**Hand-over after the visit: ten-inch FPV quadcopter**

The customer supplies bare aircraft to firms that build inspection and light delivery systems. Those firms add their own battery, straps, payload gear and legs. They need a four-rotor aircraft, flown from the picture of a nose camera, that arrives wired and tested. Volume is 500 a year.

What it must do:
- Carry 4.5 kg under the belly, besides a 0.9 kg battery on top.
- Keep full thrust at 1.5 times the all-up weight or more, with that payload.
- Fly at least 4 minutes fully loaded on the battery below.
- Weigh no more than 1.1 kg without battery.
- Stay within 600 x 600 mm over the turning propellers, and 130 mm high without battery.
- Let the pilot set the camera by hand from level to at least 40 degrees up.
- Work outdoors in dry weather, up to 40 °C.
- Let a damaged arm come off with hand tools while the other three stay in place.

What it must fit:
- Battery: 22.2 V nominal, 25.2 V full, 6.5 Ah, XT60 plug, held by two straps 15 mm wide and 1.5 mm thick.
- Propellers: 10 x 5 inch, three blades, 5 mm bore, hub 18 mm across and 9.1 mm high.
- Spare motors: four M3 screws on a 19 mm circle.
- Spare electronics: boards drilled on a 30.5 mm square.
- Camera: the common 22 mm wide analogue unit with M2 threads in its sides.
- Radio: control on 915 MHz, video on 5.8 GHz, with an SMA socket for the video antenna.

We are a small machine shop with an electronics line. We don't cut or lay up carbon fibre, and every aircraft is put together by hand.

The designer's answer:

**What 4.5 kg does to the thrust**

With 0.97 kg of aircraft, 0.9 kg of battery and 4.5 kg of payload, the weight is 6.37 x 9.81 = 62.5 N, or 15.6 N a rotor. I size each rotor for 26 N, 104 N in all, which is 1.66 times the weight.

Full thrust also sets the frame's loads. A lighter aircraft accelerates harder, so I take 0.85 kg here: the payload pulls the belly with 104 x 4.5 / 6.25 = 75 N. With the battery as the only load, it presses on its plate with 50 to 53 N, depending on the aircraft's final mass; I take 52 N.

**Four discs in 600 mm**

The motors stand on a 280 mm square. The discs then pass 26 mm apart and span 280 + 254 = 534 mm. The limit would allow a 346 mm square, but that puts a motor 245 mm from the centre instead of 198 mm. The free arm beyond the clamp grows from 123 to 170 mm, and for the same section it bends 2.6 times as far.

**Arms without carbon**

Carbon plate is the obvious choice, but we can't cut it. Phenolic laminate is about an eighth as stiff. Aluminium is stiff enough but heavy: solid arms of 30 x 6 mm would add about 180 g and take the aircraft past 1.1 kg.

So each arm is 7075-T6, 6 mm thick, pocketed from below to leave a 1 mm skin, two tapering rails and cross ribs. At the edge of the clamp the moment is 26 N x 123 mm = 3.2 N m, the section has about 233 mm4, and the stress is about 52 MPa. The tip rises 26 x 123³ / (3 x 71,000 x 233) = 1 mm. The arm yields near 240 N at the tip; in 6061 it would yield near 140 N.

A horn at the tip guards one side of the motor, so arms come in two hands, two of each.

**Holding an arm, and letting one go**

Each arm lies in a seat milled 1.5 mm deep in the bottom plate, with 0.06 mm of play. A clamp plate presses it from above, with two M3 bolts into clinch nuts. A through screw, which holds a post, also passes through the root, and a slot in the root stops on one of the screws that carry the electronics.

To change an arm, the mechanic cuts its cable tie and tapes, unscrews the motor and leaves it on its wires, takes out two bolts and the through screw, eases the electronics screw and slides the arm outward. A plain hole in place of the slot would mean pulling that screw and disturbing the boards.

The clamp plate and bottom plate are 3 mm 6061-T6; their clinch nuts need metal that soft. Under full thrust an arm pushes the clamp's rim up with about 80 N, 17 mm beyond the outer bolt. That gives roughly 90 MPa at the bolt hole, a third of yield. Two side braces, 7 mm wide, are cut in one with this plate.

**Fixing the payload**

With a bare belly each integrator would have to find a hold for 4.5 kg, and a load that works loose could fall on someone. So the bottom plate has four M3 clinch nuts on a 22 x 84 mm rectangle about the centre. Their heads lie on top, and the load pulls them into the plate. Shared evenly, full thrust puts 75 / 4 = 19 N on each. A pair pulls 10 mm beyond the through screws, and 2 x 19 x 10 = 380 N mm bends a strip 21 mm wide and 3 mm thick to about 12 MPa.

The integrator's screws need thread lock and must enter the plate by 5 to 10 mm: shorter ones don't fill the thread, and longer ones could reach the battery leads. The gear needs pads 2 mm thick at these points, to clear the aircraft's screw heads.

**Direct drive at 0.25 N m**

At 15.5 N I estimate 9,900 rpm and 0.25 N m. The motor has a 28 x 12 mm stator wound for 1,115 rpm per volt, so it gives 8.6 mN m per ampere: 0.30 N m steady at 35 A and 0.43 N m at 50 A. A 10 mm stack would give 0.25 N m steady, with nothing spare. No reducer is needed.

At full thrust the rotor turns about 12,700 rpm, which takes only 11.4 V of back voltage. The winding could drive the propeller much faster, so the speed controller must hold the 50 A limit.

The shaft is 5 mm alloy steel in two 685 bearings. Thrust goes from the shaft's bottom screw straight into the lower bearing. An O-ring under the shaft's collar only preloads the pair. The bell is turned from 7075. A steel ring pressed on it closes the magnets' flux through a 1.65 mm wall.

**Power and heat**

Four rotors at 0.25 N m and 1,037 rad/s take 1,037 W at the shafts. At about 80% efficiency that is 1,300 W, or 58 A. The XT60 plug is sold for 60 A steady, so loaded hover uses almost all of it, and a little more as the pack runs down. The leads are 12 AWG. There is no fuse, since a blown one would drop the aircraft; pulling the plug isolates it.

The speed controller has four 50 A channels and a 35 V capacitor, against 25.2 V from a full pack. It lies lowest, where two gap pads lead heat from its underside into the clamp plate. I estimate 16 W lost in loaded hover and 2 K/W to the air, so 32 K above ambient.

**One column for the electronics**

Four M3 x 40 screws on the 30.5 mm square carry the speed controller, the flight controller and the video transmitter. The two controllers sit on silicone grommets. The screws end 11.5 mm under the top plate. Setting the boards side by side would lengthen the frame and need three sets of fixings. The signal sockets have 3, 4, 5 and 8 ways, so no plug fits another's socket.

**Battery deck, camera and antennas**

The top plate is 2.5 mm 7075-T6 on eight turned posts, with two pairs of 16 mm strap slots. The battery's 52 N gives about 51 MPa at its narrowest section.

The camera swings between two cheeks on a pair of M2 screws. A second pair runs in curved slots that end the travel at 0 and 45 degrees. A fixed wedge would be simpler but would allow only one angle.

The SMA jack leans back at 57 degrees above level. Upright, it would carry the antenna's cap past 130 mm. The 915 MHz dipole lies across the tail, below the propellers.

**Making 500 a year**

Plates and arms are milled from sheet, with no dedicated tooling. The pockets need 3.5 mm corners in the arms and 2.2 mm in the clamp plate. Posts, shafts, bells, motor bases and flux rings are turned. Cheeks and tail holder are printed in nylon powder, because 500 a year won't repay a mould for shapes with sleeves, slits and jaws. The two controller boards are made on our own line. Stators, magnets, bearings, propellers, camera, radios and fasteners are bought.

**Order of building**

Motors are built and screwed to their arms on the bench. Four clinch nuts are pressed into the bottom plate; then the four long screws go up through it and guide the arms and the clamp plate. The speed controller follows, and the phase and battery wires are soldered while its pads lie open. Then come the flight controller, transmitter, camera, posts and tail.

Phase wires are taped along the arms and tied at the roots. The battery leads are tied to the tail posts, so a pull on the plug spares the pads. Propellers go on last, after the motor and failsafe tests.

**Check against the brief**

- Payload and thrust: 1.66 times the weight by calculation, against 1.5; to be tested on a thrust stand.
- Flight time: 6.5 Ah x 0.8 / 58 A is a little over 5 minutes against 4; to be tested.
- Mass: about 970 g by adding up the pieces, against 1,100 g. The wires and the components on the two controller boards aren't in that sum, so the verdict waits until a finished aircraft is weighed. My working figure was 850 g, so it is 14% over that.
- Size: met, 534 x 534 mm against 600 x 600 mm, and 115 mm high to the battery plug against 130 mm.
- Camera: met, 0 to 45 degrees against 40, by hand, once a hex key has eased its four screws.
- Heat at 40 °C: about 72 °C on the speed controller in loaded hover; to be tested. The temperatures of the motors and the video transmitter must still be worked out.
- Dry weather: met; the electronics are open and won't take rain.
- Arm change: met for the bare arm, with its motor left on its wires and the other three arms still clamped. A new motor has to be soldered on, though, and its pads lie under the edge of the flight controller.
- Straps, propellers, motor foot, boards, camera and radio: met. Slots of 16 x 2.5 mm take the 15 x 1.5 mm straps, the shaft is M5, the holes stand on 19 mm and 30.5 mm, the cheeks hold a 22 mm camera, and the radios work on 915 MHz and 5.8 GHz, with an SMA jack.
- Battery: the XT60 is there, but its current stays open, as told below.
- Wired and tested, 500 a year: the wires are in the model; the hours of machining, assembly and testing for each aircraft aren't known yet and must be set against the shop's capacity.

Weak spots remain. An arm with its motor rings near 70 Hz, which a rotor crosses at 4,200 rpm; hover with only the battery is near 5,400 rpm. Rotors are therefore balanced, and vibration must be tested. The plug has no margin in loaded hover, and its heating must be tested; full thrust draws about 130 A, which it can carry only for seconds. So the flight controller times full thrust and then eases it back, though never below what loaded hover takes; before release that test must set the seconds. Loaded hover also exceeds the plug's 60 A once the pack falls below 1,300 / 60 = 21.7 V. So, whatever the test shows, the buyer must be asked about an XT90, which the model doesn't have; the answer isn't in yet. Integrators still design the gear that holds the load, and a load that works loose could fall on someone. Before release a pull test beyond the 75 N of full thrust must prove the four clinch nuts in the bottom plate.

design.py (build123d, millimetres) builds the pieces and their assembly, and ends with product, the parts list, where each made piece names the folder of its shop programs. Its other words: bodies: what moves as one, the first standing still; joins: how the copies of a body hold; joints: a tree, each at 0 in the pose drawn; holds_by: the pair that keeps a setting, or hand, or load; flexible: thin and springy; stops: copies that meet at the end of a range; cables: drawn only; order: each copy with the way it comes from, and how far; show: about six seconds of the product at work; in_place: wound, tied or threaded where it sits; yearly: how many are made in a year; spec: the ratings, loads, sizes and flows of such a product; drives: what moves each axis; tools: tool points with their payload; balances: it walks, flies, swims or balances. Part 1 of 2:

FILE: design.py
"""Ten-inch FPV quadcopter: a flat-plate X frame, four 2812 outrunners and a 30.5 mm stack. The nose points to -y."""

import math

from build123d import *


# ---- Frame -------------------------------------------------------------------------------------
MOTOR_XY = 140                                  # the motors stand on a square of twice this
MOTOR_AT = MOTOR_XY * math.sqrt(2)              # along an arm, from the centre
ARM_W, ARM_T, ARM_HORN = 30, 6, 218
ARM_ROOT, ROOT_SLOT = 17, 4                     # the slot's end stops on the stack screw, and an arm slides out alone
ARM_POCKETS = [(25.5, 38.5, 16.5, 16.5), (45.5, 54.5, 25, 24), (61.5, 100, 22, 23), (102, 141, 23, 24.5), (143, 183, 24.5, 26)]    # from, to, and the width at each
SKIN, ARM_POCKET_R = 1, 3.5                     # over the pockets, and in their corners
RECESS_D, MOTOR_FLOOR = 26, 3.5                 # sinks the motor's screws
ARM_SINK, ARM_PLAY = 1.5, 0.06                  # an arm lies in a seat of the bottom plate
RUN_OUT_D, RUN_OUTS = 10, (32, 46)              # where the seat's walls end, on the brace's side and on the other
ARM_BOLTS = (42, 58)                            # along an arm
LOBE_AT = 60                                    # centre of the plates' round lobes, along an arm
PLATE_T, TOP_T = 3, 2.5
BRACE_W = 7
WAIST_R, NOOK_R = 20, 2
SPINE_HALF, DECK_HALF = 18, 38                  # half the width of the bottom plate's spine; half the length of the clamp plate's middle, between the lobes
VENT_D = 14                                     # under the stack
LOBE_POCKET, ROOT_POCKET = (39, 69.5, 4, 13), (26, 37, -7.5, 7.5)     # under the clamp plate: from and to, along and across an arm
DECK_POCKET, DECK_POCKET_R = (18, 70), 2.2
M3_HOLE, PRESS_NUT_HOLE, LEAD_IN = 3.2, 4.2, 0.3
RELIEF_D = 8                                    # under the shaft screw
STACK = 30.5                                    # the standard 30.5 mm M3 board pattern
NOSE_POST, MID_POST, TAIL_POST = (15.5, -68), (16, 32), (13, 62)
TAIL_BOLT, TAIL_HALF, TAIL_END = (8, 101.5), 12, 106
PAYLOAD_NUT = (11, 42)                          # four press nuts in the bottom plate take the payload's screws from below
SHORT_POST = 41                                 # between its shoulders
PILOT_D, PILOT_H, POST_SINK, POST_PLAY = 4.7, 1.5, 1, 0.1     # short posts have a pilot at each end; long ones stand in spot faces
POST_D, POST_END_D, POST_FOOT, POST_TAPER, POST_KNURL = 5, 7, 2.5, 2, 7
POST_THREAD, POST_DRILLED = 10, 12.5
SLOT_W = 2.5
STRAP_X, STRAP_L, STRAP_YS = 16.5, 16, (-8, 18)
TAB_X, TAB_SLOT_L, TAB_YS = 15, 7, (-55, -42)
WINDOW_W, WINDOWS = 17, ((2, 10), (-16.5, 8))   # y and length
TIE_HOLE_X, TIE_HOLE_YS = 12, (8, -20)

BUTTON_H = 1.65                                 # the aircraft rests on its M3 button heads
Z_BOTTOM = BUTTON_H
Z_FLOOR = Z_BOTTOM + PLATE_T
Z_ARM = Z_FLOOR - ARM_SINK
Z_MOTOR = Z_ARM + ARM_T
Z_DECK = Z_MOTOR + PLATE_T
Z_TOP = Z_DECK + SHORT_POST
Z_ROOF = Z_TOP + TOP_T
LONG_POST = Z_TOP - Z_FLOOR + POST_SINK

# ---- Motor: heights from the arm's top face ----------------------------------------------------
MOTOR_D, MOTOR_H = 34.5, 27
FOOT_PCD = 19                                   # the standard motor foot: 4 x M3 on a 19 mm circle
BASE_D, BASE_T, BASE_LEG_W, BASE_NOOK_R = 30, 5, 8, 4
STATOR_D, STATOR_H, STATOR_BORE, STATOR_Z = 28, 12, 13, 8
STATOR_SEAT_D, TEETH, TOOTH_W, END_TURN = 15, 12, 2.2, 2
STATOR_TOP = STATOR_Z + STATOR_H
GLUE = 0.04                                     # play of a bonded seat
BEARING_BORE, BEARING_D, BEARING_W = 5, 11, 5   # 685 bearings
SHOULDER_BORE, SEAT_TIGHT = 9.5, 0.015          # the outer rings are pressed against the shoulder
JOURNAL_PLAY = 0.012                            # f5: the inner rings slide, so that the O-ring preloads them and the rotor comes off
MAGNETS, MAGNET_H, MAGNET_ARC, AIR_GAP = 14, 13, 21, 0.25
COMB_H, MAGNET_PLAY = 2, 0.4                    # teeth of the bell space the magnets; the play is in degrees
RING_Z, RING_H = 6.5, 17
RING_BORE, SPIGOT_BORE = 31.2, 29               # the ring's wall carries the magnets' flux from pole to pole; the bell's spigot clears the stator
RING_TOP = RING_Z + RING_H
SPIGOT_H, RIM_BORE, RIM_TOP, RIM_CHAMFER = 3, 30, 26, 1.2
MAGNET_TOP = RING_TOP - SPIGOT_H
SPOKES, SPOKE_W, SPOKE_Z, WINDOW_R = 6, 2.6, 23.5, 1.7
WINDOW_Z = SPOKE_Z - 0.3                        # the windows end on the spigot, just under the spokes
SEAT_D, BELL_HUB_D, BELL_BORE = 15, 10, 5.5
SERRATIONS, SERRATION_W, SERRATION_DEPTH, SERRATION_FROM = 12, 1, 0.3, 4.5       # they bite the propeller's hub
COLLAR_D, COLLAR_H = 7.6, 1
BELL_Z = STATOR_TOP + COLLAR_H
SHAFT_TIGHT, RING_TIGHT = 0.025, 0.06           # interference of the bell's press fits
# Thrust goes from the shaft's screw straight into the lower bearing. The O-ring lies under the collar and only preloads, with about 20 N.
O_RING, O_RING_SQUEEZED = 1.5, 1.2
SHIM_D, SHIM_T = 7, 0.3                         # chosen from 0.1 to 0.5 for each motor, to set that squeeze
SHAFT_Z, SHAFT_TOP, PROP_THREAD = 2.2, MOTOR_H + 16, 9
SHIM_Z = STATOR_TOP - O_RING_SQUEEZED - SHIM_T
BEARING_ZS = (SHAFT_Z, SHIM_Z - BEARING_W)
SHAFT_THREAD, SHAFT_DRILLED = 6.5, 8.5
LEAD_OUT = 21                                   # the sleeve of the phase wires ends here, from the motor's axis

# ---- Propeller, 10 x 5 inch --------------------------------------------------------------------
PITCH, BLADES, STEEPEST, BLADE_EDGE = 127, 3, 0.42, 0.5
HUB_D, HUB_H, HUB_BORE, HUB_DRAFT = 18, 9.1, 5.05, 1          # the standard M5 propeller hub
CORE_D, CORE_AT, CORE_DEPTH = 2.8, 5.7, 6.8     # coring under the hub
BLADE_ROWS = [                                  # radius, leading edge, trailing edge, thickness, height of mid-chord
    (5, 7.5, -7.5, 4.2, 3.9), (9, 6.4, -6.4, 4.4, 4), (13, 6.8, -6.6, 4.2, 4),       # the root blends into the hub
    (19, 8.1, -7.8, 4, 3.9), (31, 9.9, -9.8, 3.7, 3.5), (43, 10.7, -9.8, 3.4, 3.6),
    (55, 10.9, -8.8, 3.1, 4.2), (67, 10.8, -7.6, 2.8, 4.7), (79, 10.3, -6.4, 2.5, 5), (91, 9.3, -5.3, 2.2, 5.1),
    (103, 7.7, -4.3, 1.9, 5), (115, 5.4, -3.3, 1.5, 4.8), (127, 1.5, -2.6, 1.1, 4.5)]
ROTORS = {                                      # heading of the arm, hand (1 is anticlockwise), heading of a blade
    "rear right": (135, -1, 13), "front right": (225, 1, 18), "front left": (315, -1, -5), "rear left": (45, 1, 56)}

# ---- Stack -------------------------------------------------------------------------------------
BOARD_T, BOARD_HOLE, BOARD_R = 1.6, 4, 3
GROMMET_D, GROMMET_LIP, NUT_H = 6, 3, 2.4
GROMMET_H = BOARD_T + 2 * GROMMET_LIP
ESC_W, ESC_FRONT, ESC_REAR = 45, -24, 25
PHASE_X, PHASE_PITCH = 20.3, 5.7                # the motors' solder pads, mirrored both ways
PHASE_PAD, BEAD = (3.4, 4, 0.4), (2.6, 3.6, 2.2)    # a tinned pad, and the solder on it
PHASE_YS = [(k + 0.5) * PHASE_PITCH for k in range(3)]
FET_X, GAP_PAD = 14.85, (7, 23, 5)              # the rows of transistors, and the pad that leads their heat into the clamp plate
BATTERY_PAD = (7.7, 21.5)
FC_W, FC_L, VTX_W, VTX_H = 40, 42, 36, 9
SOCKET_L, SOCKET_H, PLUG_IN, PLUG_OUT = 4.25, 2.95, 3, 2     # JST SH, 1 mm pitch
WAYS = {"harness": 8, "camera": 3, "transmitter": 5, "receiver": 4}      # all differ, so that no plug fits another's socket
SOCKET_BACK, PLUG_TIGHT = 0.9, 0.04             # from the board's edge; the plug's grip
ESC_SOCKET = (0, ESC_FRONT + SOCKET_BACK, 0)    # x and y of the mouth, and its turn from facing the nose
FC_SOCKETS = {"harness": (0, SOCKET_BACK - FC_L / 2, 0), "camera": (SOCKET_BACK - FC_W / 2, -6, -90),
              "transmitter": (5, FC_L / 2 - SOCKET_BACK, 180), "receiver": (-5, FC_L / 2 - SOCKET_BACK, 180)}
Z_GROMMET = Z_DECK + NUT_H
Z_ESC = Z_GROMMET + GROMMET_LIP
Z_BEAD = Z_ESC + BOARD_T + PHASE_PAD[2]
Z_FC = Z_ESC + GROMMET_H
Z_SPACER = Z_GROMMET + 2 * GROMMET_H
Z_VTX = Z_SPACER + NUT_H

# ---- Camera, antennas and leads ----------------------------------------------------------------
CAMERA_W, CAMERA_L, LENS_D, LENS_OUT = 22, 12, 14, 18        # the standard 22 mm camera with an M12 lens
CAMERA_Y, CAMERA_Z, CAMERA_TILT, CAMERA_MOST = -54, 33.5, 20, 45
CAMERA_LOCK = 6.5                               # the lock screws lie this far under the pivot
SLEEVE_D, CHEEK_T, CHEEK_END, CHEEK_BOSS_D, M2_HOLE, PRINT_PLAY = 8.6, 2.2, -48, 9, 2.3, 0.3
SLEEVE_GRIP, SLEEVE_SLIT = 0.1, 1               # the slit sleeve is so much narrower than its post, and springs on it
HOLDER_L, HOLDER_H, NECK_W, FLANGE_W, FLANGE_T = 8, 7.5, 8, 11, 3.5
SMA_D, SMA_FLATS, SMA_HEX_H = 6.35, 8, 2        # the standard 1/4-36 SMA bulkhead jack
SMA_Y, SMA_Z, SMA_RISE, SMA_PLAY = 94, 27.5, 57, 0.15
STEM_D, STEM_FIRST, STEM_BEND, STEM_BEND_R, STEM_LAST = 3.4, 35, 25, 20, 45
CAP_D, CAP_H, CAP_NECK, CAP_SEAM, CAP_CROWN = 32, 14, 11, 4.5, 2
DIPOLE_L, DIPOLE_Y, DIPOLE_Z, DIPOLE_D, DIPOLE_HUB_D, DIPOLE_HUB_L = 144, 109.5, 8, 1.4, 4.5, 28
JAW_L, JAW_GRIP, JAW_BARB, CLIP_WALL, CLIP_STEM, CLIP_LIP = 6, 0.2, 0.3, 0.9, 2.4, 1.2
RECEIVER, RECEIVER_Y = (11, 18, 4), 79
PLUG_W, PLUG_T, PLUG_H, PLUG_CAP_H, PLUG_PINS = 16, 8, 13, 10, 7.2       # the standard XT60 plug
PLUG_BAND, PLUG_TONGUE = 2, 6                   # the step at the cap's mouth, and the shroud's tongue in it
PLUG_AT, PLUG_LEAN = (8, 72, 91.5), (-22, 8, 0)  # where its stiff leads hold it
MAIN_CAN = (10, 20, 5, 4)                       # capacitor: diameter, length, pitch and length of its legs
LEG_D, LEG_HOLE, LEG_Y, LEG_LIFT = 0.8, 1, 23.5, 1.2         # its legs are bent down through the board
PLUG_CAN = (6.3, 11, 2.5, 15)
LEAD_D, PHASE_D, SIGNAL_D = 4.2, 2.2, 0.8
TAPE_W, TAPE_T, ROOT_TAPE_AT, TIP_TAPE_AT = 16, 0.3, 87, 167
TAPE_RISE = 2.6                                 # the root's tape is lifted by the wires, which climb on to the lobe
TIE_W, TIE_T, TIE_AT, BUNDLE_OFF = 2.5, 1, 48, 11.4
CAN_TIE_Y, Z_LEAD_TIE = 42, 35.5
Z_CAN = Z_ESC + BOARD_T + LEG_LIFT

UP = (Align.CENTER, Align.CENTER, Align.MIN)
DOWN = (Align.CENTER, Align.CENTER, Align.MAX)


# ---- Sketch helpers ----------------------------------------------------------------------------
def on_arm(along, across=0, heading=45):
    """x and y of a place on an arm; across counts anticlockwise."""
    c, s = math.cos(math.radians(heading)), math.sin(math.radians(heading))
    return along * c - across * s, along * s + across * c


def pair(x, y):
    return [(x, y), (-x, y)]


def four(x, y):
    return [(x, y), (-x, y), (-x, -y), (x, -y)]


def both_sides(half):
    """Corners (x, y, radius) of the side at +x, from nose to tail, and then their mirror images."""
    return half + [(-x, y, r) for x, y, r in reversed(half) if x]


def both_ends(quarter):
    return [(x, -y, r) for x, y, r in reversed(quarter) if y] + quarter


def rounded(corners):
    """The face inside corners (x, y, radius), each rounded by its radius."""
    points, turns = [Vector(x, y) for x, y, _ in corners], []
    for k, (point, (_, _, r)) in enumerate(zip(points, corners)):
        back, on = (points[k - 1] - point).normalized(), (points[(k + 1) % len(points)] - point).normalized()
        half = math.acos(back.dot(on)) / 2
        reach = r / math.tan(half)
        turns.append((point + back * reach, point + (back + on).normalized() * (r / math.sin(half) - r), point + on * reach))
    edges = []
    for (start, middle, end), (following, _, _) in zip(turns, turns[1:] + turns[:1]):
        if (end - start).length > 1e-6:
            edges.append(Edge.make_three_point_arc(start, middle, end))
        if (following - end).length > 1e-6:
            edges.append(Edge.make_line(end, following))
    face = Face(Wire(edges))
    return face if face.normal_at().Z > 0 else -face


def section(points):
    """Half the section of a round piece, from (radius, z) points."""
    return Face(Wire.make_polygon([(r, 0, z) for r, z in points]))


def tapped(d, pitch, thread, drilled):
    """Half the section of a blind tapped hole that runs up from z = 0, with the drill's point."""
    core = (d - pitch) / 2
    return section([(0, 0), (d / 2, 0), (d / 2, thread), (core, thread), (core, drilled), (0, drilled + core / math.tan(math.radians(59)))])


def band(points, thickness):
    """The section of a strip that is drawn tight round these points."""
    inside = Wire.make_polygon(points)
    return Face(inside.offset_2d(thickness), [inside])


FLANK = ARM_W / math.sqrt(2)                    # two arms' edges meet this far from the centre
LOBE = [(*on_arm(LOBE_AT + ARM_W / 2, side * ARM_W / 2), ARM_W / 2) for side in (-1, 1)]
BRACE_OUT = on_arm(LOBE_AT)[0] + ARM_W / 2
ARM_BOLT_HOLES = [p for along in ARM_BOLTS for p in four(*on_arm(along))]
STACK_HOLES, MID_POSTS, PAYLOAD_HOLES = four(STACK / 2, STACK / 2), four(*MID_POST), four(*PAYLOAD_NUT)
ROOT_HOLES = [*[(along, 0) for along in ARM_BOLTS], on_arm(*MID_POST, -45)]      # along and across an arm
FOOT_HOLES = four(*on_arm(FOOT_PCD / 2))
RUN_OUT_HOLES = [p for along, side in zip(RUN_OUTS, (-1, 1)) for p in four(*on_arm(along, side * ARM_W / 2))]
CAMERA_HOLES = [(side, z) for side in (1, -1) for z in (0, -CAMERA_LOCK)]


# ---- Frame pieces ------------------------------------------------------------------------------
def lead_in(points, d):
    """Chamfers holes of this diameter where they open in the underside."""
    with Locations(*points):
        Cone(d / 2 + LEAD_IN, d / 2, LEAD_IN, align=UP, mode=Mode.SUBTRACT)


def make_arm():
    """Along +x from the aircraft's centre; a horn at +y guards the motor. Two rails, which taper outward, and cross ribs stand under a flat skin."""
    half, r = ARM_W / 2, ROOT_SLOT / 2
    slot_end = STACK / math.sqrt(2) + M3_HOLE / 2
    root = [(ARM_ROOT, half, 1.5), (ARM_ROOT, r, 1), (slot_end, r, r), (slot_end, -r, r), (ARM_ROOT, -r, 1), (ARM_ROOT, -half, 1.5)]
    with BuildPart() as arm:
        with BuildSketch():
            add(rounded(root + [(MOTOR_AT + half, -half, half), (MOTOR_AT + half, 6, 10), (ARM_HORN, half, 0.8)]))
        extrude(amount=ARM_T)
        chamfer(arm.faces().sort_by(Axis.Z)[0].edges(), LEAD_IN)
        with BuildSketch():
            for start, end, near, far in ARM_POCKETS:
                add(rounded([(x, w / 2, ARM_POCKET_R) for x, w in ((start, near), (start, -near), (end, -far), (end, far))]))
        extrude(amount=ARM_T - SKIN, mode=Mode.SUBTRACT)
        with Locations(*ROOT_HOLES):
            Hole(M3_HOLE / 2)
        lead_in(ROOT_HOLES, M3_HOLE)
        with Locations((MOTOR_AT, 0)):
            Cylinder(RECESS_D / 2, ARM_T - MOTOR_FLOOR, align=UP, mode=Mode.SUBTRACT)
            Hole(RELIEF_D / 2)
            with Locations(*FOOT_HOLES):
                Hole(M3_HOLE / 2)
    return arm.part


def make_mirrored_arm():
    other = make_arm()
    with BuildPart() as arm:
        mirror(other, about=Plane.XZ)
    return arm.part


def make_bottom_plate():
    """Two crossing seats locate the arms, and spot faces the long posts."""
    nose = [(0, -62.5, 10), (21.8, -79.5, 5), (SPINE_HALF, -50, 20)]
    middle = both_ends([(FLANK, 0, WAIST_R), *LOBE, (SPINE_HALF, SPINE_HALF + FLANK, NOOK_R)])
    tail = [(SPINE_HALF, 66, 10), (TAIL_HALF, 84, 20), (TAIL_HALF, TAIL_END, 3)]
    with BuildPart() as plate:
        with BuildSketch():
            add(rounded(both_sides(nose + middle + tail)))
            with Locations((0, -49), (0, 49)):
                RectangleRounded(13, 15, 4, mode=Mode.SUBTRACT)
            Circle(VENT_D / 2, mode=Mode.SUBTRACT)
        extrude(amount=PLATE_T)
        with BuildSketch(Plane.XY.offset(PLATE_T)):
            for heading in (45, 135):
                Rectangle(2 * (LOBE_AT + ARM_W), ARM_W + ARM_PLAY, rotation=heading)
            with Locations(*RUN_OUT_HOLES):
                Circle(RUN_OUT_D / 2)
        extrude(amount=-ARM_SINK, mode=Mode.SUBTRACT)
        for place, d in ((NOSE_POST, POST_D), (TAIL_POST, POST_END_D)):
            with Locations(*[(*p, PLATE_T) for p in pair(*place)]):
                CounterBoreHole(M3_HOLE / 2, (d + POST_PLAY) / 2, POST_SINK)
        with Locations(*PAYLOAD_HOLES):
            Hole(PRESS_NUT_HOLE / 2)
        with Locations(*ARM_BOLT_HOLES, *STACK_HOLES, *MID_POSTS, *pair(*TAIL_BOLT)):
            Hole(M3_HOLE / 2)
    return plate.part


def pocket(start, end, left, right, outer_r=DECK_POCKET_R):
    """Under the clamp plate, along and across the arm at +x; outer_r rounds the corner that follows the lobe."""
    return rounded([(start, left, DECK_POCKET_R), (end, left, DECK_POCKET_R), (end, right, outer_r), (start, right, DECK_POCKET_R)])


def make_clamp_plate():
    """Slides on over the stack screws and clamps the arms from above. The two side braces, each from a front arm to a rear one, are cut in one with it."""
    brace_in = BRACE_OUT - BRACE_W
    outside = both_ends([(BRACE_OUT, BRACE_OUT, ARM_W / 2), (BRACE_OUT - FLANK, BRACE_OUT, ARM_W / 2), (DECK_HALF - FLANK, DECK_HALF, 6)])
    window = [(FLANK, 0, WAIST_R), (brace_in, FLANK - brace_in, 1.7), (brace_in, brace_in - FLANK, 1.7)]
    start, end, inner, outer = LOBE_POCKET
    with BuildPart() as plate:
        with BuildSketch():
            add(rounded(both_sides(outside)))
            with PolarLocations(0, 2):
                add(rounded(window), mode=Mode.SUBTRACT)
            Circle(VENT_D / 2, mode=Mode.SUBTRACT)
        extrude(amount=PLATE_T)
        with BuildSketch():
            RectangleRounded(*DECK_POCKET, DECK_POCKET_R)
            with PolarLocations(0, 4, 45):
                add([pocket(*ROOT_POCKET), *[pocket(start, end, side * inner, side * outer, 6.5) for side in (1, -1)]])
        extrude(amount=PLATE_T - SKIN, mode=Mode.SUBTRACT)
        for points, d in ((STACK_HOLES, M3_HOLE), (ARM_BOLT_HOLES, PRESS_NUT_HOLE), (MID_POSTS, PILOT_D + POST_PLAY)):
            with Locations(*points):
                Hole(d / 2)
        lead_in(STACK_HOLES, M3_HOLE)
    return plate.part


def make_top_plate():
    ear, notch = 6, TAIL_POST[1] - 2.5
    outside = [(NOSE_POST[0] - ear, -47, 2), (NOSE_POST[0] - ear, NOSE_POST[1] - ear, ear), (NOSE_POST[0] + ear, NOSE_POST[1] - ear, ear),
               (NOSE_POST[0] + ear, -58, 20), (19.5, -44, 20), (22, -30, 20), (22, 8, 40), (21, 34, 8), (17.5, 41, 8),
               (17.5, TAIL_POST[1] + 4.5, 4.5), (7.5, TAIL_POST[1] + 4.5, 3), (5, notch, 2)]
    with BuildPart() as plate:
        with BuildSketch():
            add(rounded(both_sides(outside)))
            with Locations(*[p for y in STRAP_YS for p in pair(STRAP_X, y)]):
                SlotOverall(STRAP_L, SLOT_W, rotation=90, mode=Mode.SUBTRACT)
            with Locations(*[p for y in TAB_YS for p in pair(TAB_X, y)]):
                SlotOverall(TAB_SLOT_L, SLOT_W, rotation=90, mode=Mode.SUBTRACT)
            for y, length in WINDOWS:
                with Locations((0, y)):
                    RectangleRounded(WINDOW_W, length, 2, mode=Mode.SUBTRACT)
            with Locations((0, -9)):
                SlotOverall(26, SLOT_W, mode=Mode.SUBTRACT)
            SlotArc(Edge.make_three_point_arc((-7.5, -37.5), (0, -36), (7.5, -37.5)), SLOT_W, mode=Mode.SUBTRACT)
            with Locations(*pair(4.5, 17.5)):
                SlotOverall(12, 3.5, rotation=90, mode=Mode.SUBTRACT)
            add(rounded(both_sides([(0, 24, 1.2), (5, 39, 2), (0, 46.5, 1.5)])), mode=Mode.SUBTRACT)
            for side in (1, -1):
                with Locations((side * 5.7, 48.5)):
                    SlotOverall(16, 3.4, rotation=90 + side * 29, mode=Mode.SUBTRACT)
        extrude(amount=TOP_T)
        with Locations(*pair(*NOSE_POST), *pair(*TAIL_POST), *[p for y in TIE_HOLE_YS for p in pair(TIE_HOLE_X, y)]):
            Hole(M3_HOLE / 2)
        with Locations(*MID_POSTS):
            Hole((PILOT_D + POST_PLAY) / 2)
        lead_in(MID_POSTS, PILOT_D + POST_PLAY)
    return plate.part


def post(length, outside):
    """A turned post, tapped M3 at both ends."""
    with BuildPart() as body:
        revolve(section([(0, 0), *outside, (0, length)]), Axis.Z)
        hole = tapped(3, 0.5, POST_THREAD, POST_DRILLED)
        for end in (hole, hole.mirror(Plane.XY.offset(length / 2))):
            revolve(end, Axis.Z, mode=Mode.SUBTRACT)
    return body.part


def short_post_end():
    """From the pilot's end to the waist."""
    r, foot = PILOT_D / 2, PILOT_H + POST_FOOT
    return [(r - LEAD_IN, 0), (r, LEAD_IN), (r, PILOT_H), (POST_END_D / 2, PILOT_H), (POST_END_D / 2, foot), (POST_D / 2, foot + POST_TAPER)]


def make_short_post():
    length, end = SHORT_POST + 2 * PILOT_H, short_post_end()
    return post(length, end + [(r, length - z) for r, z in reversed(end)])


def make_long_post():
    """Plain, so that a camera cheek pushes on, under a knurled head."""
    head, r, big = LONG_POST - POST_KNURL, POST_D / 2, POST_END_D / 2
    return post(LONG_POST, [(r - LEAD_IN, 0), (r, LEAD_IN), (r, head), (big, head), (big, LONG_POST - LEAD_IN), (big - LEAD_IN, LONG_POST)])


def cheek(side):
    """Stands on the bottom plate and grips a nose post; its tab keys it in the top plate. The ends of its curved slot limit the camera's tilt."""
    height, x, bore = Z_TOP - Z_FLOOR, side * TAB_X, (POST_D - SLEEVE_GRIP) / 2
    sleeve, front = height - POST_KNURL - PRINT_PLAY, NOSE_POST[1] + POST_END_D / 2 + 0.5
    pivot, play = (CAMERA_Y, CAMERA_Z - Z_FLOOR), math.degrees((M2_HOLE - 2) / 2 / CAMERA_LOCK)
    swing = Edge.make_circle(CAMERA_LOCK, Plane((*pivot, 0)), 270 - CAMERA_MOST + play, 270 - play)
    with BuildPart() as body:
        with BuildSketch(Plane.YZ.offset(x)):
            Polygon((NOSE_POST[1], 0), (CHEEK_END, 0), (CHEEK_END, height), (front, height), (front, sleeve), (NOSE_POST[1], sleeve), align=None)
            with Locations((TAB_YS[0], height)):
                Rectangle(TAB_SLOT_L - SLOT_W, 2 * (TOP_T - 0.5))
        extrude(amount=CHEEK_T / 2, both=True)
        chamfer(body.faces().sort_by(Axis.Z)[-1].edges(), 2 * LEAD_IN)
        with Locations((side * NOSE_POST[0], NOSE_POST[1])):
            Cylinder(SLEEVE_D / 2, sleeve, align=UP)
            Cylinder(bore, sleeve, align=UP, mode=Mode.SUBTRACT)
            with Locations((0, 0, sleeve)):
                Cone(bore, bore + 2 * LEAD_IN, 4 * LEAD_IN, align=DOWN, mode=Mode.SUBTRACT)
            with Locations(Rot(0, 0, 90 + side * 50)):
                Box(SLEEVE_D, SLEEVE_SLIT, sleeve, align=(Align.MIN, Align.CENTER, Align.MIN), mode=Mode.SUBTRACT)
        with BuildSketch(Plane.YZ.offset(side * CAMERA_W / 2)):
            with Locations(pivot):
                Circle(CHEEK_BOSS_D / 2)
            SlotArc(swing, CHEEK_BOSS_D - 2.5)
        extrude(amount=side * (TAB_X - CAMERA_W / 2))
        with BuildSketch(Plane.YZ):
            with Locations(pivot):
                Circle(M2_HOLE / 2)
            SlotArc(swing, M2_HOLE)
        extrude(amount=side * CAMERA_W, mode=Mode.SUBTRACT)
    return body.part


def make_left_cheek():
    return cheek(1)


def make_right_cheek():
    return cheek(-1)


def make_tail_holder():
    """Stands on the bottom plate's tail. The SMA jack's hexagon sinks into its leaning flange. Two pairs of jaws grip the ends of the dipole's hub,
    a lip beyond each keeps it from sliding, and between them it lies bare for the fingers."""
    jack = Plane((0, SMA_Y, SMA_Z - Z_FLOOR), x_dir=(1, 0, 0), z_dir=(0, *on_arm(1, 0, SMA_RISE)))
    deep, reach = FLANGE_T + SMA_HEX_H, FLANGE_W / 2 + 0.7
    heel = [jack.from_local_coords((0, y, z)) for y, z in ((9, 0), (reach - 1, 0), (reach - 1, -deep))]
    y, clip_z, bore, mouth = TAIL_BOLT[1], DIPOLE_Z - Z_FLOOR, (DIPOLE_HUB_D - JAW_GRIP) / 2, DIPOLE_HUB_D / 2 - JAW_BARB
    lips, wire = DIPOLE_HUB_L + PRINT_PLAY, DIPOLE_D + 2 * PRINT_PLAY
    with BuildPart() as holder:
        with BuildSketch():
            with Locations((0, y)):
                SlotOverall(2 * TAIL_HALF, HOLDER_L)
        extrude(amount=HOLDER_H)
        with BuildSketch(Plane.YZ):             # neck
            Polygon((y - 2.5, HOLDER_H), (y + 3, HOLDER_H), *[(p.Y, p.Z) for p in heel], align=None)
        extrude(amount=NECK_W / 2, both=True)
        with BuildSketch(jack):                 # flange
            add(rounded(both_sides([(FLANGE_W / 2, -reach, FLANGE_W / 2), (FLANGE_W / 2, reach, 3)])))
            Circle((SMA_D + PRINT_PLAY) / 2, mode=Mode.SUBTRACT)
        extrude(amount=-deep)
        with BuildSketch(jack.offset(-FLANGE_T)):
            add(hexagon(SMA_FLATS + SMA_PLAY))
        extrude(amount=-SMA_HEX_H, mode=Mode.SUBTRACT)
        with BuildSketch(Plane.YZ):             # the clip's bar and its lips, slotted for the dipole's wires
            with Locations((DIPOLE_Y, clip_z)):
                Circle(bore + CLIP_WALL)
                Rectangle(DIPOLE_Y - y - 2.2, CLIP_STEM, align=(Align.MAX, Align.CENTER))
                with Locations((DIPOLE_HUB_D / 2, 0)):
                    SlotCenterToCenter(DIPOLE_HUB_D, wire, mode=Mode.SUBTRACT)
        extrude(amount=lips / 2 + CLIP_LIP, both=True)
        with BuildSketch(Plane.YZ):             # the jaws' bore and mouth
            with Locations((DIPOLE_Y, clip_z)):
                Circle(bore)
                Polygon((0, -mouth), (1.2, -mouth), (5, -mouth - 2.5), (5, mouth + 2.5), (1.2, mouth), (0, mouth), align=None)
        extrude(amount=lips / 2, both=True, mode=Mode.SUBTRACT)
        with Locations((0, DIPOLE_Y, clip_z)):
            Box(DIPOLE_HUB_L - 2 * JAW_L, DIPOLE_HUB_D + 2 * PRINT_PLAY, 2 * DIPOLE_HUB_D, mode=Mode.SUBTRACT)
            with Locations(*pair((lips - 0.6) / 2, 0)):     # slits free the jaws from the lips
                Box(0.6, bore * 2, 2 * DIPOLE_HUB_D, mode=Mode.SUBTRACT)
        with Locations(Plane((0, y, clip_z), z_dir=(0, 1, 0))):
            Cylinder(2, 2 * (DIPOLE_Y - y), mode=Mode.SUBTRACT)     # for the dipole's lead and its plug
        with Locations(*pair(*TAIL_BOLT)):
            Hole((M3_HOLE + PRINT_PLAY) / 2)
        lead_in(pair(*TAIL_BOLT), M3_HOLE + PRINT_PLAY)
    return holder.part


# ---- Motor pieces: each at its height above the arm --------------------------------------------
def base_section():
    tube, seat, lead = (STATOR_BORE - GLUE) / 2, (BEARING_D - SEAT_TIGHT) / 2, 0.3
    low, high = BEARING_ZS[0] + BEARING_W, BEARING_ZS[1]
    outside = [(BASE_D / 2, 0), (BASE_D / 2, BASE_T - 1), (BASE_D / 2 - 1, BASE_T), (STATOR_SEAT_D / 2, BASE_T), (STATOR_SEAT_D / 2, STATOR_Z),
               (tube, STATOR_Z), (tube, STATOR_TOP - lead), (tube - lead, STATOR_TOP)]
    inside = [(seat + lead, STATOR_TOP), (seat, STATOR_TOP - lead), (seat, high), (SHOULDER_BORE / 2, high), (SHOULDER_BORE / 2, low), (seat, low), (seat, lead), (seat + lead, 0)]
    return outside, inside


def base_nook():
    """The room between two legs of the base, which lets the air in and the wires out."""
    apex, far = BASE_LEG_W / math.sqrt(2), BASE_D
    return rounded([(apex, 0, BASE_NOOK_R + 1.5), (apex + far, -far, 0), (apex + far, far, 0)])


def make_motor_base():
    outside, inside = base_section()
    with BuildPart() as base:
        revolve(section(outside + inside), Axis.Z)
        with BuildSketch():
            with PolarLocations(0, 4):
                add(base_nook())
        extrude(amount=BASE_T, mode=Mode.SUBTRACT)
        with Locations(*FOOT_HOLES):
            Cylinder(1.5, BASE_T, align=UP, mode=Mode.SUBTRACT)
    return base.part


def bell_section():
    r, spigot, lead, low = MOTOR_D / 2, (RING_BORE + RING_TIGHT) / 2, 0.3, MAGNET_TOP - COMB_H
    top = [(BELL_BORE / 2, MOTOR_H), (SEAT_D / 2, MOTOR_H), (RIM_BORE / 2, RIM_TOP), (r - RIM_CHAMFER, RIM_TOP), (r, RIM_TOP - RIM_CHAMFER)]
    side = [(r, RING_TOP), (spigot, RING_TOP), (spigot, low + lead), (spigot - lead, low)]
    under = [(SPIGOT_BORE / 2, low), (SPIGOT_BORE / 2, SPOKE_Z), (BELL_HUB_D / 2, SPOKE_Z), (BELL_HUB_D / 2, BELL_Z), (BELL_BORE / 2 + lead, BELL_Z), (BELL_BORE / 2, BELL_Z + lead)]
    return top, side, under


def bell_window():
    """The opening between two spokes, about +x."""
    with BuildSketch(mode=Mode.PRIVATE) as window:
        Circle(RIM_BORE / 2 - 0.2)
        Circle(SEAT_D / 2 + 0.2, mode=Mode.SUBTRACT)
        apex = SPOKE_W / 2 / math.sin(math.pi / SPOKES)
        spread = MOTOR_D * math.tan(math.pi / SPOKES)
        Polygon((apex, 0), (apex + MOTOR_D, -spread), (apex + MOTOR_D, spread), align=None, mode=Mode.INTERSECT)
        fillet(window.vertices(), WINDOW_R)
    return window.face()


def magnet_notch():
    """The room for a magnet's end between two teeth of the bell, about +x."""
    half = (MAGNET_ARC + MAGNET_PLAY) / 2
    return rounded([(*on_arm(r, 0, side * half), 0) for r, side in ((STATOR_D / 2, -1), (MOTOR_D / 2, -1), (MOTOR_D / 2, 1), (STATOR_D / 2, 1))])


def make_bell():
    window, notch = bell_window(), magnet_notch()
    with BuildPart() as bell:
        revolve(section(sum(bell_section(), [])), Axis.Z)
        with BuildSketch(Plane.XY.offset(MAGNET_TOP)):
            with PolarLocations(0, MAGNETS, MAGNET_ARC / 2):
                add(notch)
        extrude(amount=-COMB_H, mode=Mode.SUBTRACT)
        with BuildSketch(Plane.XY.offset(MOTOR_H)):
            with PolarLocations(0, SPOKES):
                add(window)
        extrude(amount=WINDOW_Z - MOTOR_H, mode=Mode.SUBTRACT)
        with BuildSketch(Plane.XY.offset(MOTOR_H)):
            with PolarLocations(SERRATION_FROM + 3, SERRATIONS, 180 / SERRATIONS):
                SlotCenterToCenter(6, SERRATION_W)
        extrude(amount=-SERRATION_DEPTH, mode=Mode.SUBTRACT)
    return bell.part


def make_flux_ring():
    with BuildPart() as ring:
        with Locations((0, 0, RING_Z)):
            Cylinder(MOTOR_D / 2, RING_H, align=UP)
            Cylinder(RING_BORE / 2, RING_H, align=UP, mode=Mode.SUBTRACT)
        chamfer(ring.edges().filter_by(GeomType.CIRCLE).group_by(SortBy.RADIUS)[0].sort_by(Axis.Z)[-1], 0.3)
    return ring.part


def shaft_section():
    r, journal, seat, lead = BEARING_BORE / 2, (BEARING_BORE - JOURNAL_PLAY) / 2, (BELL_BORE + SHAFT_TIGHT) / 2, 0.3
    lower = [(journal - lead, SHAFT_Z), (journal, SHAFT_Z + lead), (journal, STATOR_TOP), (COLLAR_D / 2, STATOR_TOP)]
    upper = [(COLLAR_D / 2, BELL_Z), (seat, BELL_Z), (seat, MOTOR_H - 1), (r, MOTOR_H - 0.5), (r, SHAFT_TOP - 0.6), (r - 0.6, SHAFT_TOP)]
    return lower, upper


def make_shaft():
    """M5 at the top, tapped M3 from below; the journal and the bell's seat are ground."""
    lower, upper = shaft_section()
    with BuildPart() as shaft:
        revolve(section([(0, SHAFT_Z), *lower, *upper, (0, SHAFT_TOP)]), Axis.Z)
        revolve(tapped(3, 0.5, SHAFT_THREAD, SHAFT_DRILLED).moved(Pos(0, 0, SHAFT_Z)), Axis.Z, mode=Mode.SUBTRACT)
    return shaft.part


def make_magnet():
    """Bought in two kinds, with the north or the south pole inside, which alternate round the rotor."""
    inner, outer, top = STATOR_D / 2 + AIR_GAP, (RING_BORE - GLUE) / 2, MAGNET_TOP
    with BuildPart() as magnet:
        revolve(section([(inner, top - MAGNET_H), (outer, top - MAGNET_H), (outer, top), (inner, top)]), Axis.Z, MAGNET_ARC)
    return magnet.part


def make_balancing_putty():
    """A dab in the ring's lip, under the magnets; its size and place are found for each rotor on the balancing machine"""
    top = MAGNET_TOP - MAGNET_H
    with BuildPart() as dab:
        revolve(section([(RING_BORE / 2, RING_Z), (RING_BORE / 2, top), (SPIGOT_BORE / 2, top), (SPIGOT_BORE / 2 + 0.6, RING_Z)]), Axis.Z, MAGNET_ARC)
    return dab.part


def make_stator_core():
    """The lamination stack of the bought stator"""
    with BuildPart() as core:
        with BuildSketch(Plane.XY.offset(STATOR_Z)):
            Circle(STATOR_D / 2)
            Circle(STATOR_D / 2 - 0.9, mode=Mode.SUBTRACT)
            with PolarLocations(STATOR_D / 2, TEETH, 180 / TEETH):
                Rectangle(3, 1.6, mode=Mode.SUBTRACT)
            with PolarLocations(10.5, TEETH):
                Rectangle(6, TOOTH_W)
            Circle(8.2)
            Circle(STATOR_BORE / 2, mode=Mode.SUBTRACT)
        extrude(amount=STATOR_H)
    return core.part


def make_stator_winding():
    """Twelve coils and the ring of links under them"""
    height, middle = STATOR_H + 2 * END_TURN, STATOR_Z + STATOR_H / 2
    with BuildPart(mode=Mode.PRIVATE) as coil:
        for r, width in ((8.3, 4.1), (12.7, 6)):
            with BuildSketch(Plane.YZ.offset(r)):
                with Locations((0, middle)):
                    RectangleRounded(width, height, 1.8)
        loft()
        with Locations((10.5, 0, middle)):
            Box(6, TOOTH_W, STATOR_H, mode=Mode.SUBTRACT)
    with BuildPart() as winding:
        with PolarLocations(0, TEETH):
            add(coil.part)
        low = STATOR_Z - END_TURN
        revolve(section([(9, low - 0.3), (11, low - 0.3), (11, low + 1), (9, low + 1)]), Axis.Z)
    return winding.part


def make_stator_lead():
    """The sleeve in which the three phase wires leave the stator, toward -x."""
    high, low = PHASE_D + 0.8, STATOR_Z - END_TURN - 0.3
    with BuildPart() as lead:
        with BuildSketch(Plane.XZ):
            add(rounded([(-9.2, low, 0), (-9.2, 0, 3), (-LEAD_OUT, 0, 0), (-LEAD_OUT, high, 0), (-12, high, 1), (-12, low, 0)]))
        extrude(amount=1.5 * PHASE_D, both=True)
    return lead.part


def ring(bore, outside, height):
    with BuildPart() as body:
        Cylinder(outside / 2, height, align=UP)
        Hole(bore / 2)
    return body.part


def make_bearing_outer():
    return ring(7.3, BEARING_D, BEARING_W)


def make_bearing_inner():
    return ring(BEARING_BORE, 6.9, BEARING_W)


def make_o_ring():
    with BuildPart() as seal:
        Torus((BEARING_BORE + O_RING) / 2, O_RING / 2)
    return seal.part


# ---- Propellers --------------------------------------------------------------------------------
def chord_point(row, hand, share, above=0.0):
    """The point at this share of a blade's chord from the leading edge, lifted by above."""
    r, lead, trail, _, middle = row
    rise = (lead - trail) * min(PITCH / (2 * math.pi * r), STEEPEST)
    return Vector(r, hand * (lead + (trail - lead) * share), middle + rise * (0.5 - share) + above)


def aerofoil(row, hand):
    """A blade's section; its edges end in a narrow land."""
    bulge, sides = (row[3] - BLADE_EDGE) / 0.75, []
    for way, part in ((1, 0.8), (-1, 0.2)):
        poles = [chord_point(row, hand, share, way * (BLADE_EDGE / 2 + lift * part * bulge)) for share, lift in ((0, 0), (0.04, 1), (0.55, 1), (1, 0))]
        sides.append(Edge.make_bezier(*poles[::way]))
    back, face = sides
    return Wire([back, Edge.make_line(back @ 1, face @ 0), face, Edge.make_line(face @ 1, back @ 0)])


def propeller(hand):
    blade, slope = Solid.make_loft([aerofoil(row, hand) for row in BLADE_ROWS]), math.tan(math.radians(HUB_DRAFT))
    with BuildPart() as prop:
        Cone(HUB_D / 2, HUB_D / 2 - HUB_H * slope, HUB_H, align=UP, rotation=(0, 0, 60))
        with PolarLocations(0, BLADES):
            add(blade)
        Hole(HUB_BORE / 2)
        with PolarLocations(CORE_AT, 2 * BLADES, 30):
            Cone(CORE_D / 2, CORE_D / 2 - CORE_DEPTH * slope, CORE_DEPTH, align=UP, mode=Mode.SUBTRACT)
    return prop.part


def make_propeller_cw():
    return propeller(-1)


def make_propeller_ccw():
    return propeller(1)


# ---- Boards and bought units -------------------------------------------------------------------
def board(width, front, rear, hole=BOARD_HOLE):
    with BuildPart() as card:
        with BuildSketch():
            with Locations((0, (front + rear) / 2)):
                RectangleRounded(width, rear - front, BOARD_R)
        extrude(amount=BOARD_T)
        with Locations(*STACK_HOLES):
            Hole(hole / 2)
    return card.part


def make_speed_controller():
    bare = board(ESC_W, ESC_FRONT, ESC_REAR)
    with BuildPart() as card:
        add(bare)
        with BuildSketch(Plane.XY.offset(BOARD_T)):
            with Locations(*[p for y in PHASE_YS for p in four(PHASE_X, y)]):
                RectangleRounded(*PHASE_PAD[:2], 0.85)
        extrude(amount=PHASE_PAD[2])
        with Locations(*pair(MAIN_CAN[2] / 2, LEG_Y)):
            Hole(LEG_HOLE / 2)
    return card.part


def make_flight_controller():
    return board(FC_W, -FC_L / 2, FC_L / 2)


def make_video_transmitter():
    card = board(VTX_W + 1, -VTX_W / 2 - 0.5, VTX_W / 2 + 0.5, M3_HOLE)
    with BuildPart() as unit:
        add(card)
        with Locations((0, 0, BOARD_T)):
            Box(22, VTX_W, 3.4, align=UP)
            Box(VTX_W, 21, 3.4, align=UP)
            with GridLocations(2.6, 1, 9, 1):
                Box(1.2, VTX_W, VTX_H - BOARD_T, align=UP)
            with Locations((STRAP_X, -5)):      # channel button, under a strap slot
                Cylinder(1.5, 4.4, align=UP)
        with Locations(Plane((-5, VTX_W / 2, 3.3), z_dir=(0, 1, 0))):       # MMCX socket
            Cylinder(1.6, 5, align=UP)
        with Locations((5, VTX_W / 2, BOARD_T)):                            # supply and signal plug
            Box(WAYS["transmitter"] + 2, 3, SOCKET_H, align=(Align.CENTER, Align.MIN, Align.MIN))
    return unit.part


def socket(ways):
    """Its mouth is at the origin and faces -y; the groove keys the plug."""
    with BuildPart() as body:
        Box(ways + 2, SOCKET_L, SOCKET_H, align=(Align.CENTER, Align.MIN, Align.MIN))
        extrude(plug_nose(ways), PLUG_IN, dir=(0, 1, 0), mode=Mode.SUBTRACT)
    return body.part


def plug_nose(ways, tight=0.0):
    half = ways / 2 + 0.2
    return Face(Wire.make_polygon([(s * x, 0, z) for s in (1, -1) for x, z in [(half + 0.4, 0.5), (half + 0.4, 1.3), (half + tight / 2, 1.3), (half + tight / 2, 2.4)][::s]]))


def plug(ways):
    with BuildPart() as body:
        with Locations((0, 0, 0.2)):
            Box(ways + 1.4, PLUG_OUT, SOCKET_H - 0.3, align=(Align.CENTER, Align.MAX, Align.MIN))
        extrude(plug_nose(ways, PLUG_TIGHT), PLUG_IN, dir=(0, 1, 0))
    return body.part


def make_thermal_pad():
    """Stands on the clamp plate; a row of transistors, 1 mm high, squeezes it by an eighth"""
    with BuildPart() as pad:
        Box(*GAP_PAD, align=UP)
    return pad.part


def make_solder_bead():
    """On a motor's pad, round the bare end of a phase wire, some strands of which go down the pad's hole."""
    with BuildPart() as bead:
        with BuildSketch():
            RectangleRounded(*BEAD[:2], 1.2)
        extrude(amount=BEAD[2])
        fillet(bead.faces().sort_by(Axis.Z)[-1].edges(), 1.1)
        Cylinder(0.5, 0.3, align=UP, mode=Mode.SUBTRACT)
    return bead.part


def make_grommet():
    half = [(1.5, 0), (GROMMET_D / 2 - 0.4, 0), (GROMMET_D / 2, 0.4), (GROMMET_D / 2, GROMMET_LIP), (BOARD_HOLE / 2, GROMMET_LIP)]
    with BuildPart() as grommet:
        revolve(section(half + [(r, GROMMET_H - z) for r, z in reversed(half)]), Axis.Z)
    return grommet.part


def capacitor(d, length, pitch, legs, bent=0.0):
    """The can stands on z = 0, with its legs below; their ends may be bent toward +y."""
    with BuildPart() as can:
        Cylinder(d / 2, length, align=UP)
        fillet(can.edges().filter_by(GeomType.CIRCLE), 0.6)
        for x, _ in pair(pitch / 2, 0):
            with BuildLine(Plane.YZ.offset(x)) as leg:
                if bent:
                    FilletPolyline((0, 0), (0, -legs), (bent, -legs), radius=LEG_D)
                else:
                    Line((0, 0), (0, -legs))
            with BuildSketch():
                with Locations((x, 0)):
                    Circle(LEG_D / 2)
            sweep(path=leg.wire())
    return can.part


def make_main_capacitor():
    return capacitor(*MAIN_CAN, LEG_LIFT + BOARD_T + 0.6)


def make_plug_capacitor():
    return capacitor(*PLUG_CAN)


def plug_tongue():
    return Face(Wire.make_polygon([(-PLUG_TONGUE / 2, 0, PLUG_CAP_H), (0, 0, PLUG_CAP_H - PLUG_BAND), (PLUG_TONGUE / 2, 0, PLUG_CAP_H)]))


def make_battery_plug():
    """The XT60's shroud, on its cap; the bevelled side keys it."""
    x, y = PLUG_W / 2, PLUG_T / 2
    with BuildPart() as shroud:
        with BuildSketch(Plane.XY.offset(PLUG_CAP_H)) as outside:
            Polygon((-x, -y), (x - 2.5, -y), (x, 2.5 - y), (x, y - 2.5), (x - 2.5, y), (-x, y), align=None)
        extrude(amount=PLUG_H)
        with BuildSketch(Plane.XY.offset(PLUG_CAP_H + PLUG_H)):
            offset(outside.sketch_local, -0.8, kind=Kind.INTERSECTION)
        extrude(amount=-8, mode=Mode.SUBTRACT)
        with Locations(*[(*p, PLUG_CAP_H) for p in pair(PLUG_PINS / 2, 0)]):
            Cylinder(1.75, PLUG_H - 1, align=UP)
        extrude(plug_tongue(), y, dir=(0, 1, 0), both=True)
    return shroud.part


def make_plug_cap():
    with BuildPart() as cap:
        with BuildSketch():
            RectangleRounded(PLUG_W, PLUG_T + 0.4, 1.5)
        extrude(amount=PLUG_CAP_H - PLUG_BAND)
        with BuildSketch(Plane.XY.offset(PLUG_CAP_H)):
            RectangleRounded(PLUG_W - 0.8, PLUG_T - 0.4, 1.5)
        extrude(amount=-PLUG_BAND)
        extrude(plug_tongue(), PLUG_T, dir=(0, 1, 0), both=True, mode=Mode.SUBTRACT)
        with Locations(*pair(PLUG_CAN[2] / 2, 0)):       # the capacitor's legs reach the solder cups
            Cylinder(0.42, 5, align=UP, mode=Mode.SUBTRACT)
    return cap.part

def make_camera():
    """About its pivot, looking along -y."""
    with BuildPart() as camera:
        with BuildSketch(Plane.XZ):
            RectangleRounded(CAMERA_W, CAMERA_W, 3)
        extrude(amount=CAMERA_L / 2, both=True)
        chamfer(camera.faces().sort_by(Axis.Y)[0].edges(), 1)
        with Locations(Plane.XZ):
            Cylinder(6, LENS_OUT, align=UP)
            with Locations((0, 0, CAMERA_L / 2)):
                Cylinder(8, 3, align=UP)        # lock ring
            with Locations((0, 0, LENS_OUT)):
                Cylinder(LENS_D / 2, 5, align=DOWN)
                Cone(4.5, 6, 1.5, align=DOWN, mode=Mode.SUBTRACT)
        with Locations(*[Plane((side * CAMERA_W / 2, 0, z), z_dir=(side, 0, 0)) for side, z in CAMERA_HOLES]):
            Hole(1, 4)
    return camera.part


def make_camera_glass():
    with BuildPart() as glass:
        with BuildSketch(Plane.XY):
            with BuildLine():
                y = 1.5 - LENS_OUT
                SagittaArc((0, y - 1.3), (4.5, y), -0.15)
                Polyline((4.5, y), (0, y), (0, y - 1.3))
            make_face()
        revolve(axis=Axis.Y)
    return glass.part


def make_receiver():
    with BuildPart() as unit:
        with BuildSketch(Plane.XZ):
            RectangleRounded(RECEIVER[0], RECEIVER[2], 1.2, align=(Align.CENTER, Align.MIN))
        extrude(amount=RECEIVER[1] / 2, both=True)
    return unit.part


def make_dipole():
    with BuildPart() as dipole:
        with Locations(Plane.YZ):
            Cylinder(DIPOLE_D / 2, DIPOLE_L)
            Cylinder(DIPOLE_HUB_D / 2, DIPOLE_HUB_L)
    return dipole.part


def hexagon(flats):
    return Face(Wire.make_polygon([on_arm(flats / math.sqrt(3), 0, 30 + 60 * k) for k in range(6)]))


def make_antenna_jack():
    """SMA bulkhead jack; z = 0 is the flange's upper face"""
    with BuildPart() as jack:
        with Locations((0, 0, -FLANGE_T)):
            Cylinder(SMA_D / 2, FLANGE_T + 8, align=UP)
            Cylinder(2, 8, align=DOWN)
        extrude(hexagon(SMA_FLATS).moved(Pos(0, 0, -FLANGE_T)), SMA_HEX_H, dir=(0, 0, -1))
    return jack.part


def make_jack_nut():
    with BuildPart() as nut:
        extrude(hexagon(SMA_FLATS), SMA_HEX_H, dir=(0, 0, 1))
        Hole(SMA_D / 2)
    return nut.part


def stem_end():
    """The plane, square to the stem, on which the antenna's cap begins."""
    bend = math.radians(STEM_BEND)
    way = Vector(0, math.sin(bend), math.cos(bend))
    return Plane(Vector(0, STEM_BEND_R * (1 - math.cos(bend)), STEM_FIRST + STEM_BEND_R * math.sin(bend)) + way * STEM_LAST, x_dir=(1, 0, 0), z_dir=way)


def make_antenna_plug():
    with BuildPart() as nut:
        extrude(hexagon(SMA_FLATS).moved(Pos(0, 0, 3)), 7, dir=(0, 0, 1))
        Cylinder(SMA_D / 2, 8, align=UP, mode=Mode.SUBTRACT)
        with Locations((0, 0, 10)):
            Cylinder(2.8, 6, align=UP)
    return nut.part


def make_antenna_sleeve():
    with BuildPart() as sleeve:
        revolve(section([(0, 16), (3, 16), (3, 22), (2.2, 26), (2.2, STEM_FIRST), (0, STEM_FIRST)]), Axis.Z)
    return sleeve.part


def make_antenna_stem():
    end = stem_end()
    with BuildPart() as stem:
        with BuildLine() as path:
            bend = TangentArc((0, 0, STEM_FIRST), end.origin - end.z_dir * STEM_LAST, tangent=(0, 0, 1))
            Line(bend @ 1, end.origin)
        with BuildSketch(Plane.XY.offset(STEM_FIRST)):
            Circle(STEM_D / 2)
        sweep(path=path.wire())
    return stem.part


def make_antenna_cap():
    """A crowned lid and a dished floor, which meet in a seam."""
    r, top, seam = CAP_D / 2, CAP_NECK + CAP_H, CAP_NECK + CAP_SEAM
    with BuildPart() as cap:
        with BuildSketch(Plane.XZ):
            add(rounded([(0, 0, 0), (2.6, 0, 0), (3, CAP_NECK - 1, 2), (r, CAP_NECK + 1, 2), (r, seam - 0.4, 0), (r - 0.5, seam, 0), (r, seam + 0.4, 0),
                         (r, top - CAP_CROWN, 3), (r / 2, top, 20), (0, top, 0)]))
        revolve(axis=Axis.Z)
    return cap.part


def tape(rise):
    """Wound round an arm and its three wires, which lie higher by rise at its end toward -x."""
    with BuildPart() as wrap:
        for grow, mode in ((TAPE_T, Mode.ADD), (0, Mode.SUBTRACT)):
            for x, lift in ((-TAPE_W / 2, rise), (TAPE_W / 2, 0)):
                y, top = ARM_W / 2 + grow, ARM_T + PHASE_D + 0.1 + lift
                half = [(y, -grow), (y, ARM_T + grow), (2.9 * PHASE_D + lift + grow, ARM_T + grow), (1.6 * PHASE_D + grow / 2, top + grow)]
                with BuildSketch(Plane.YZ.offset(x)):
                    Polygon(*half, *[(-a, z) for a, z in reversed(half)], align=None)
            loft(ruled=True, mode=mode)
    return wrap.part


def make_root_tape():
    return tape(TAPE_RISE)


def make_tip_tape():
    return tape(0)


def make_arm_tie():
    """Round both plates, an arm's root and the wires on the lobe; its head is at +y."""
    x, deck = ARM_W / 2, Z_DECK - Z_BOTTOM
    top = deck + PHASE_D + 0.1
    with BuildPart() as tie:
        with BuildSketch(Plane.YZ):
            add(band([(-x, 0), (x, 0), (x, top), (BUNDLE_OFF - 1.5 * PHASE_D, top), (-x, deck)], TIE_T))
        extrude(amount=TIE_W / 2, both=True)
        with Locations((0, x + 2.4, top - 1.5)):
            Box(4.4, 4, 4.4)
    return tie.part


def tie_loop(length, width):
    """A tie drawn tight round things that stand side by side; its head is at +y."""
    with BuildPart() as tie:
        with BuildSketch():
            SlotOverall(length + 2 * TIE_T, width + 2 * TIE_T)
            SlotOverall(length, width, mode=Mode.SUBTRACT)
            with Locations((0, width / 2 + 2.4)):
                Rectangle(4.4, 4)
        extrude(amount=TIE_W / 2, both=True)
    return tie.part


def make_lead_tie():
    """Binds a battery lead to a tail post, so that a pull on the plug spares the pads"""
    return tie_loop(POST_D + LEAD_D, POST_D)


def make_capacitor_tie():
    """Binds the main capacitor between the battery leads"""
    return tie_loop(MAIN_CAN[0] + 2 * LEAD_D, MAIN_CAN[0])


# ---- Standard parts ----------------------------------------------------------------------------
def screw(d, length, head, key, deep, washer=None):
    """head: (radius, z, rounding) corners of its half section, from its rim on. washer: diameter and thickness of a captive one, which then bears on z = 0."""
    across, t = washer or (0, 0)
    under = [(across / 2, 0, 0), (across / 2, t, 0)] if washer else []
    top, tip = head[-1][1] + t, t - length
    with BuildPart() as body:
        with BuildSketch(Plane.XZ):
            add(rounded([(0, tip, 0), (0.38 * d, tip, 0), (d / 2, tip + 0.12 * d, 0), (d / 2, 0, 0), *under, *[(r, z + t, edge) for r, z, edge in head], (0, top, 0)]))
        revolve(axis=Axis.Z)
        extrude(hexagon(key).moved(Pos(0, 0, top)), deep, dir=(0, 0, -1), mode=Mode.SUBTRACT)
    return body.part


def button_screw(length, washer=None):
    return screw(3, length, [(2.85, 0, 0), (2.85, 0.35, 0), (2.2, 1.25, 2), (1.25, BUTTON_H, 0)], 2, 1, washer)


def cap_screw(d, length, washer):
    r = {2: 1.9, 3: 2.75}[d]
    return screw(d, length, [(r, 0, 0), (r, d, 0.1 * d)], d - 0.5, 0.55 * d, washer)


def nut(d, flats, height, collar=0.0, flange=0.0):
    """A hexagon nut; collar holds a nylon insert."""
    with BuildPart() as body:
        extrude(hexagon(flats), height, dir=(0, 0, 1))
        corner, edge = flats / math.sqrt(3) + 0.01, 0.06 * flats
        revolve(section([(0, 0), (flats / 2, 0), (corner, edge), (corner, height - edge), (flats / 2, height), (0, height)]), Axis.Z, mode=Mode.INTERSECT)
        if collar:
            revolve(section([(0, height), (0.47 * flats, height), (0.47 * flats, height + collar - 0.5), (0.4 * flats, height + collar), (0, height + collar)]), Axis.Z)
        if flange:
            revolve(section([(0, 0), (flange / 2, 0), (flange / 2, 1), (flats / 2 - 0.2, 1.8), (0, 1.8)]), Axis.Z)
        Hole(d / 2)
    return body.part


def make_press_nut():
    """A self-clinching nut; the plates' 6061 is soft enough to flow into its undercut and teeth."""
    with BuildPart() as body:
        revolve(section([(1.5, -0.9), (PRESS_NUT_HOLE / 2, -0.9), (PRESS_NUT_HOLE / 2, 0), (3.15, 0), (3.15, 1.5), (1.5, 1.5)]), Axis.Z)
    return body.part


# ---- Places ------------------------------------------------------------------------------------
M3_WASHER, M2_WASHER, WIDE_WASHER = (7, 0.5), (5, 0.3), (12, 1)
FLIP = Rot(180, 0, 0)
ARMS = [Rot(0, 0, heading) for heading, _, _ in ROTORS.values()]
MOTORS = [arm * Pos(MOTOR_AT, 0, Z_MOTOR) for arm in ARMS]
SPINNING = [Pos(*on_arm(MOTOR_AT, 0, heading), Z_MOTOR) * Rot(0, 0, blade) for heading, _, blade in ROTORS.values()]
HANDS = [hand for _, hand, _ in ROTORS.values()]
BRACE_SIDES = [-hand for hand in HANDS]         # across each arm, toward its brace
CAMERA = Pos(0, CAMERA_Y, CAMERA_Z) * Rot(-CAMERA_TILT, 0, 0)
CAMERA_SEATS = [CAMERA * Pos(side * (TAB_X + CHEEK_T / 2), 0, z) * Rot(0, side * 90, 0) for side, z in CAMERA_HOLES]
PLUG = Pos(*PLUG_AT) * Rot(*PLUG_LEAN)
JACK = Plane((0, SMA_Y, SMA_Z), x_dir=(1, 0, 0), z_dir=(0, *on_arm(1, 0, SMA_RISE))).location
SOCKETS = {name: Pos(x, y, Z_FC + BOARD_T) * Rot(0, 0, turn) for name, (x, y, turn) in FC_SOCKETS.items()}
HARNESS_ENDS = [Pos(*ESC_SOCKET[:2], Z_ESC + BOARD_T), SOCKETS["harness"]]

if __name__ == "__main__":
    arm, mirrored_arm, short_post, long_post = make_arm(), make_mirrored_arm(), make_short_post(), make_long_post()
    base, bell, flux_ring, shaft, magnet, putty = make_motor_base(), make_bell(), make_flux_ring(), make_shaft(), make_magnet(), make_balancing_putty()
    core, winding, lead = make_stator_core(), make_stator_winding(), make_stator_lead()
    outer, inner, o_ring, shim = make_bearing_outer(), make_bearing_inner(), make_o_ring(), ring(BEARING_BORE + 0.1, SHIM_D, SHIM_T)
    cw, ccw, prop_nut = make_propeller_cw(), make_propeller_ccw(), nut(5, 8, 4.5, 1.5, 11.8)
    m3 = {length: button_screw(length) for length in (8, 10, 14, 16, 40)}
    top_screw, shaft_screw = button_screw(10, M3_WASHER), button_screw(6, M3_WASHER)
    tail_screw, camera_screw, wide_washer = cap_screw(3, 10, M3_WASHER), cap_screw(2, 8, M2_WASHER), ring(M3_HOLE, *WIDE_WASHER)
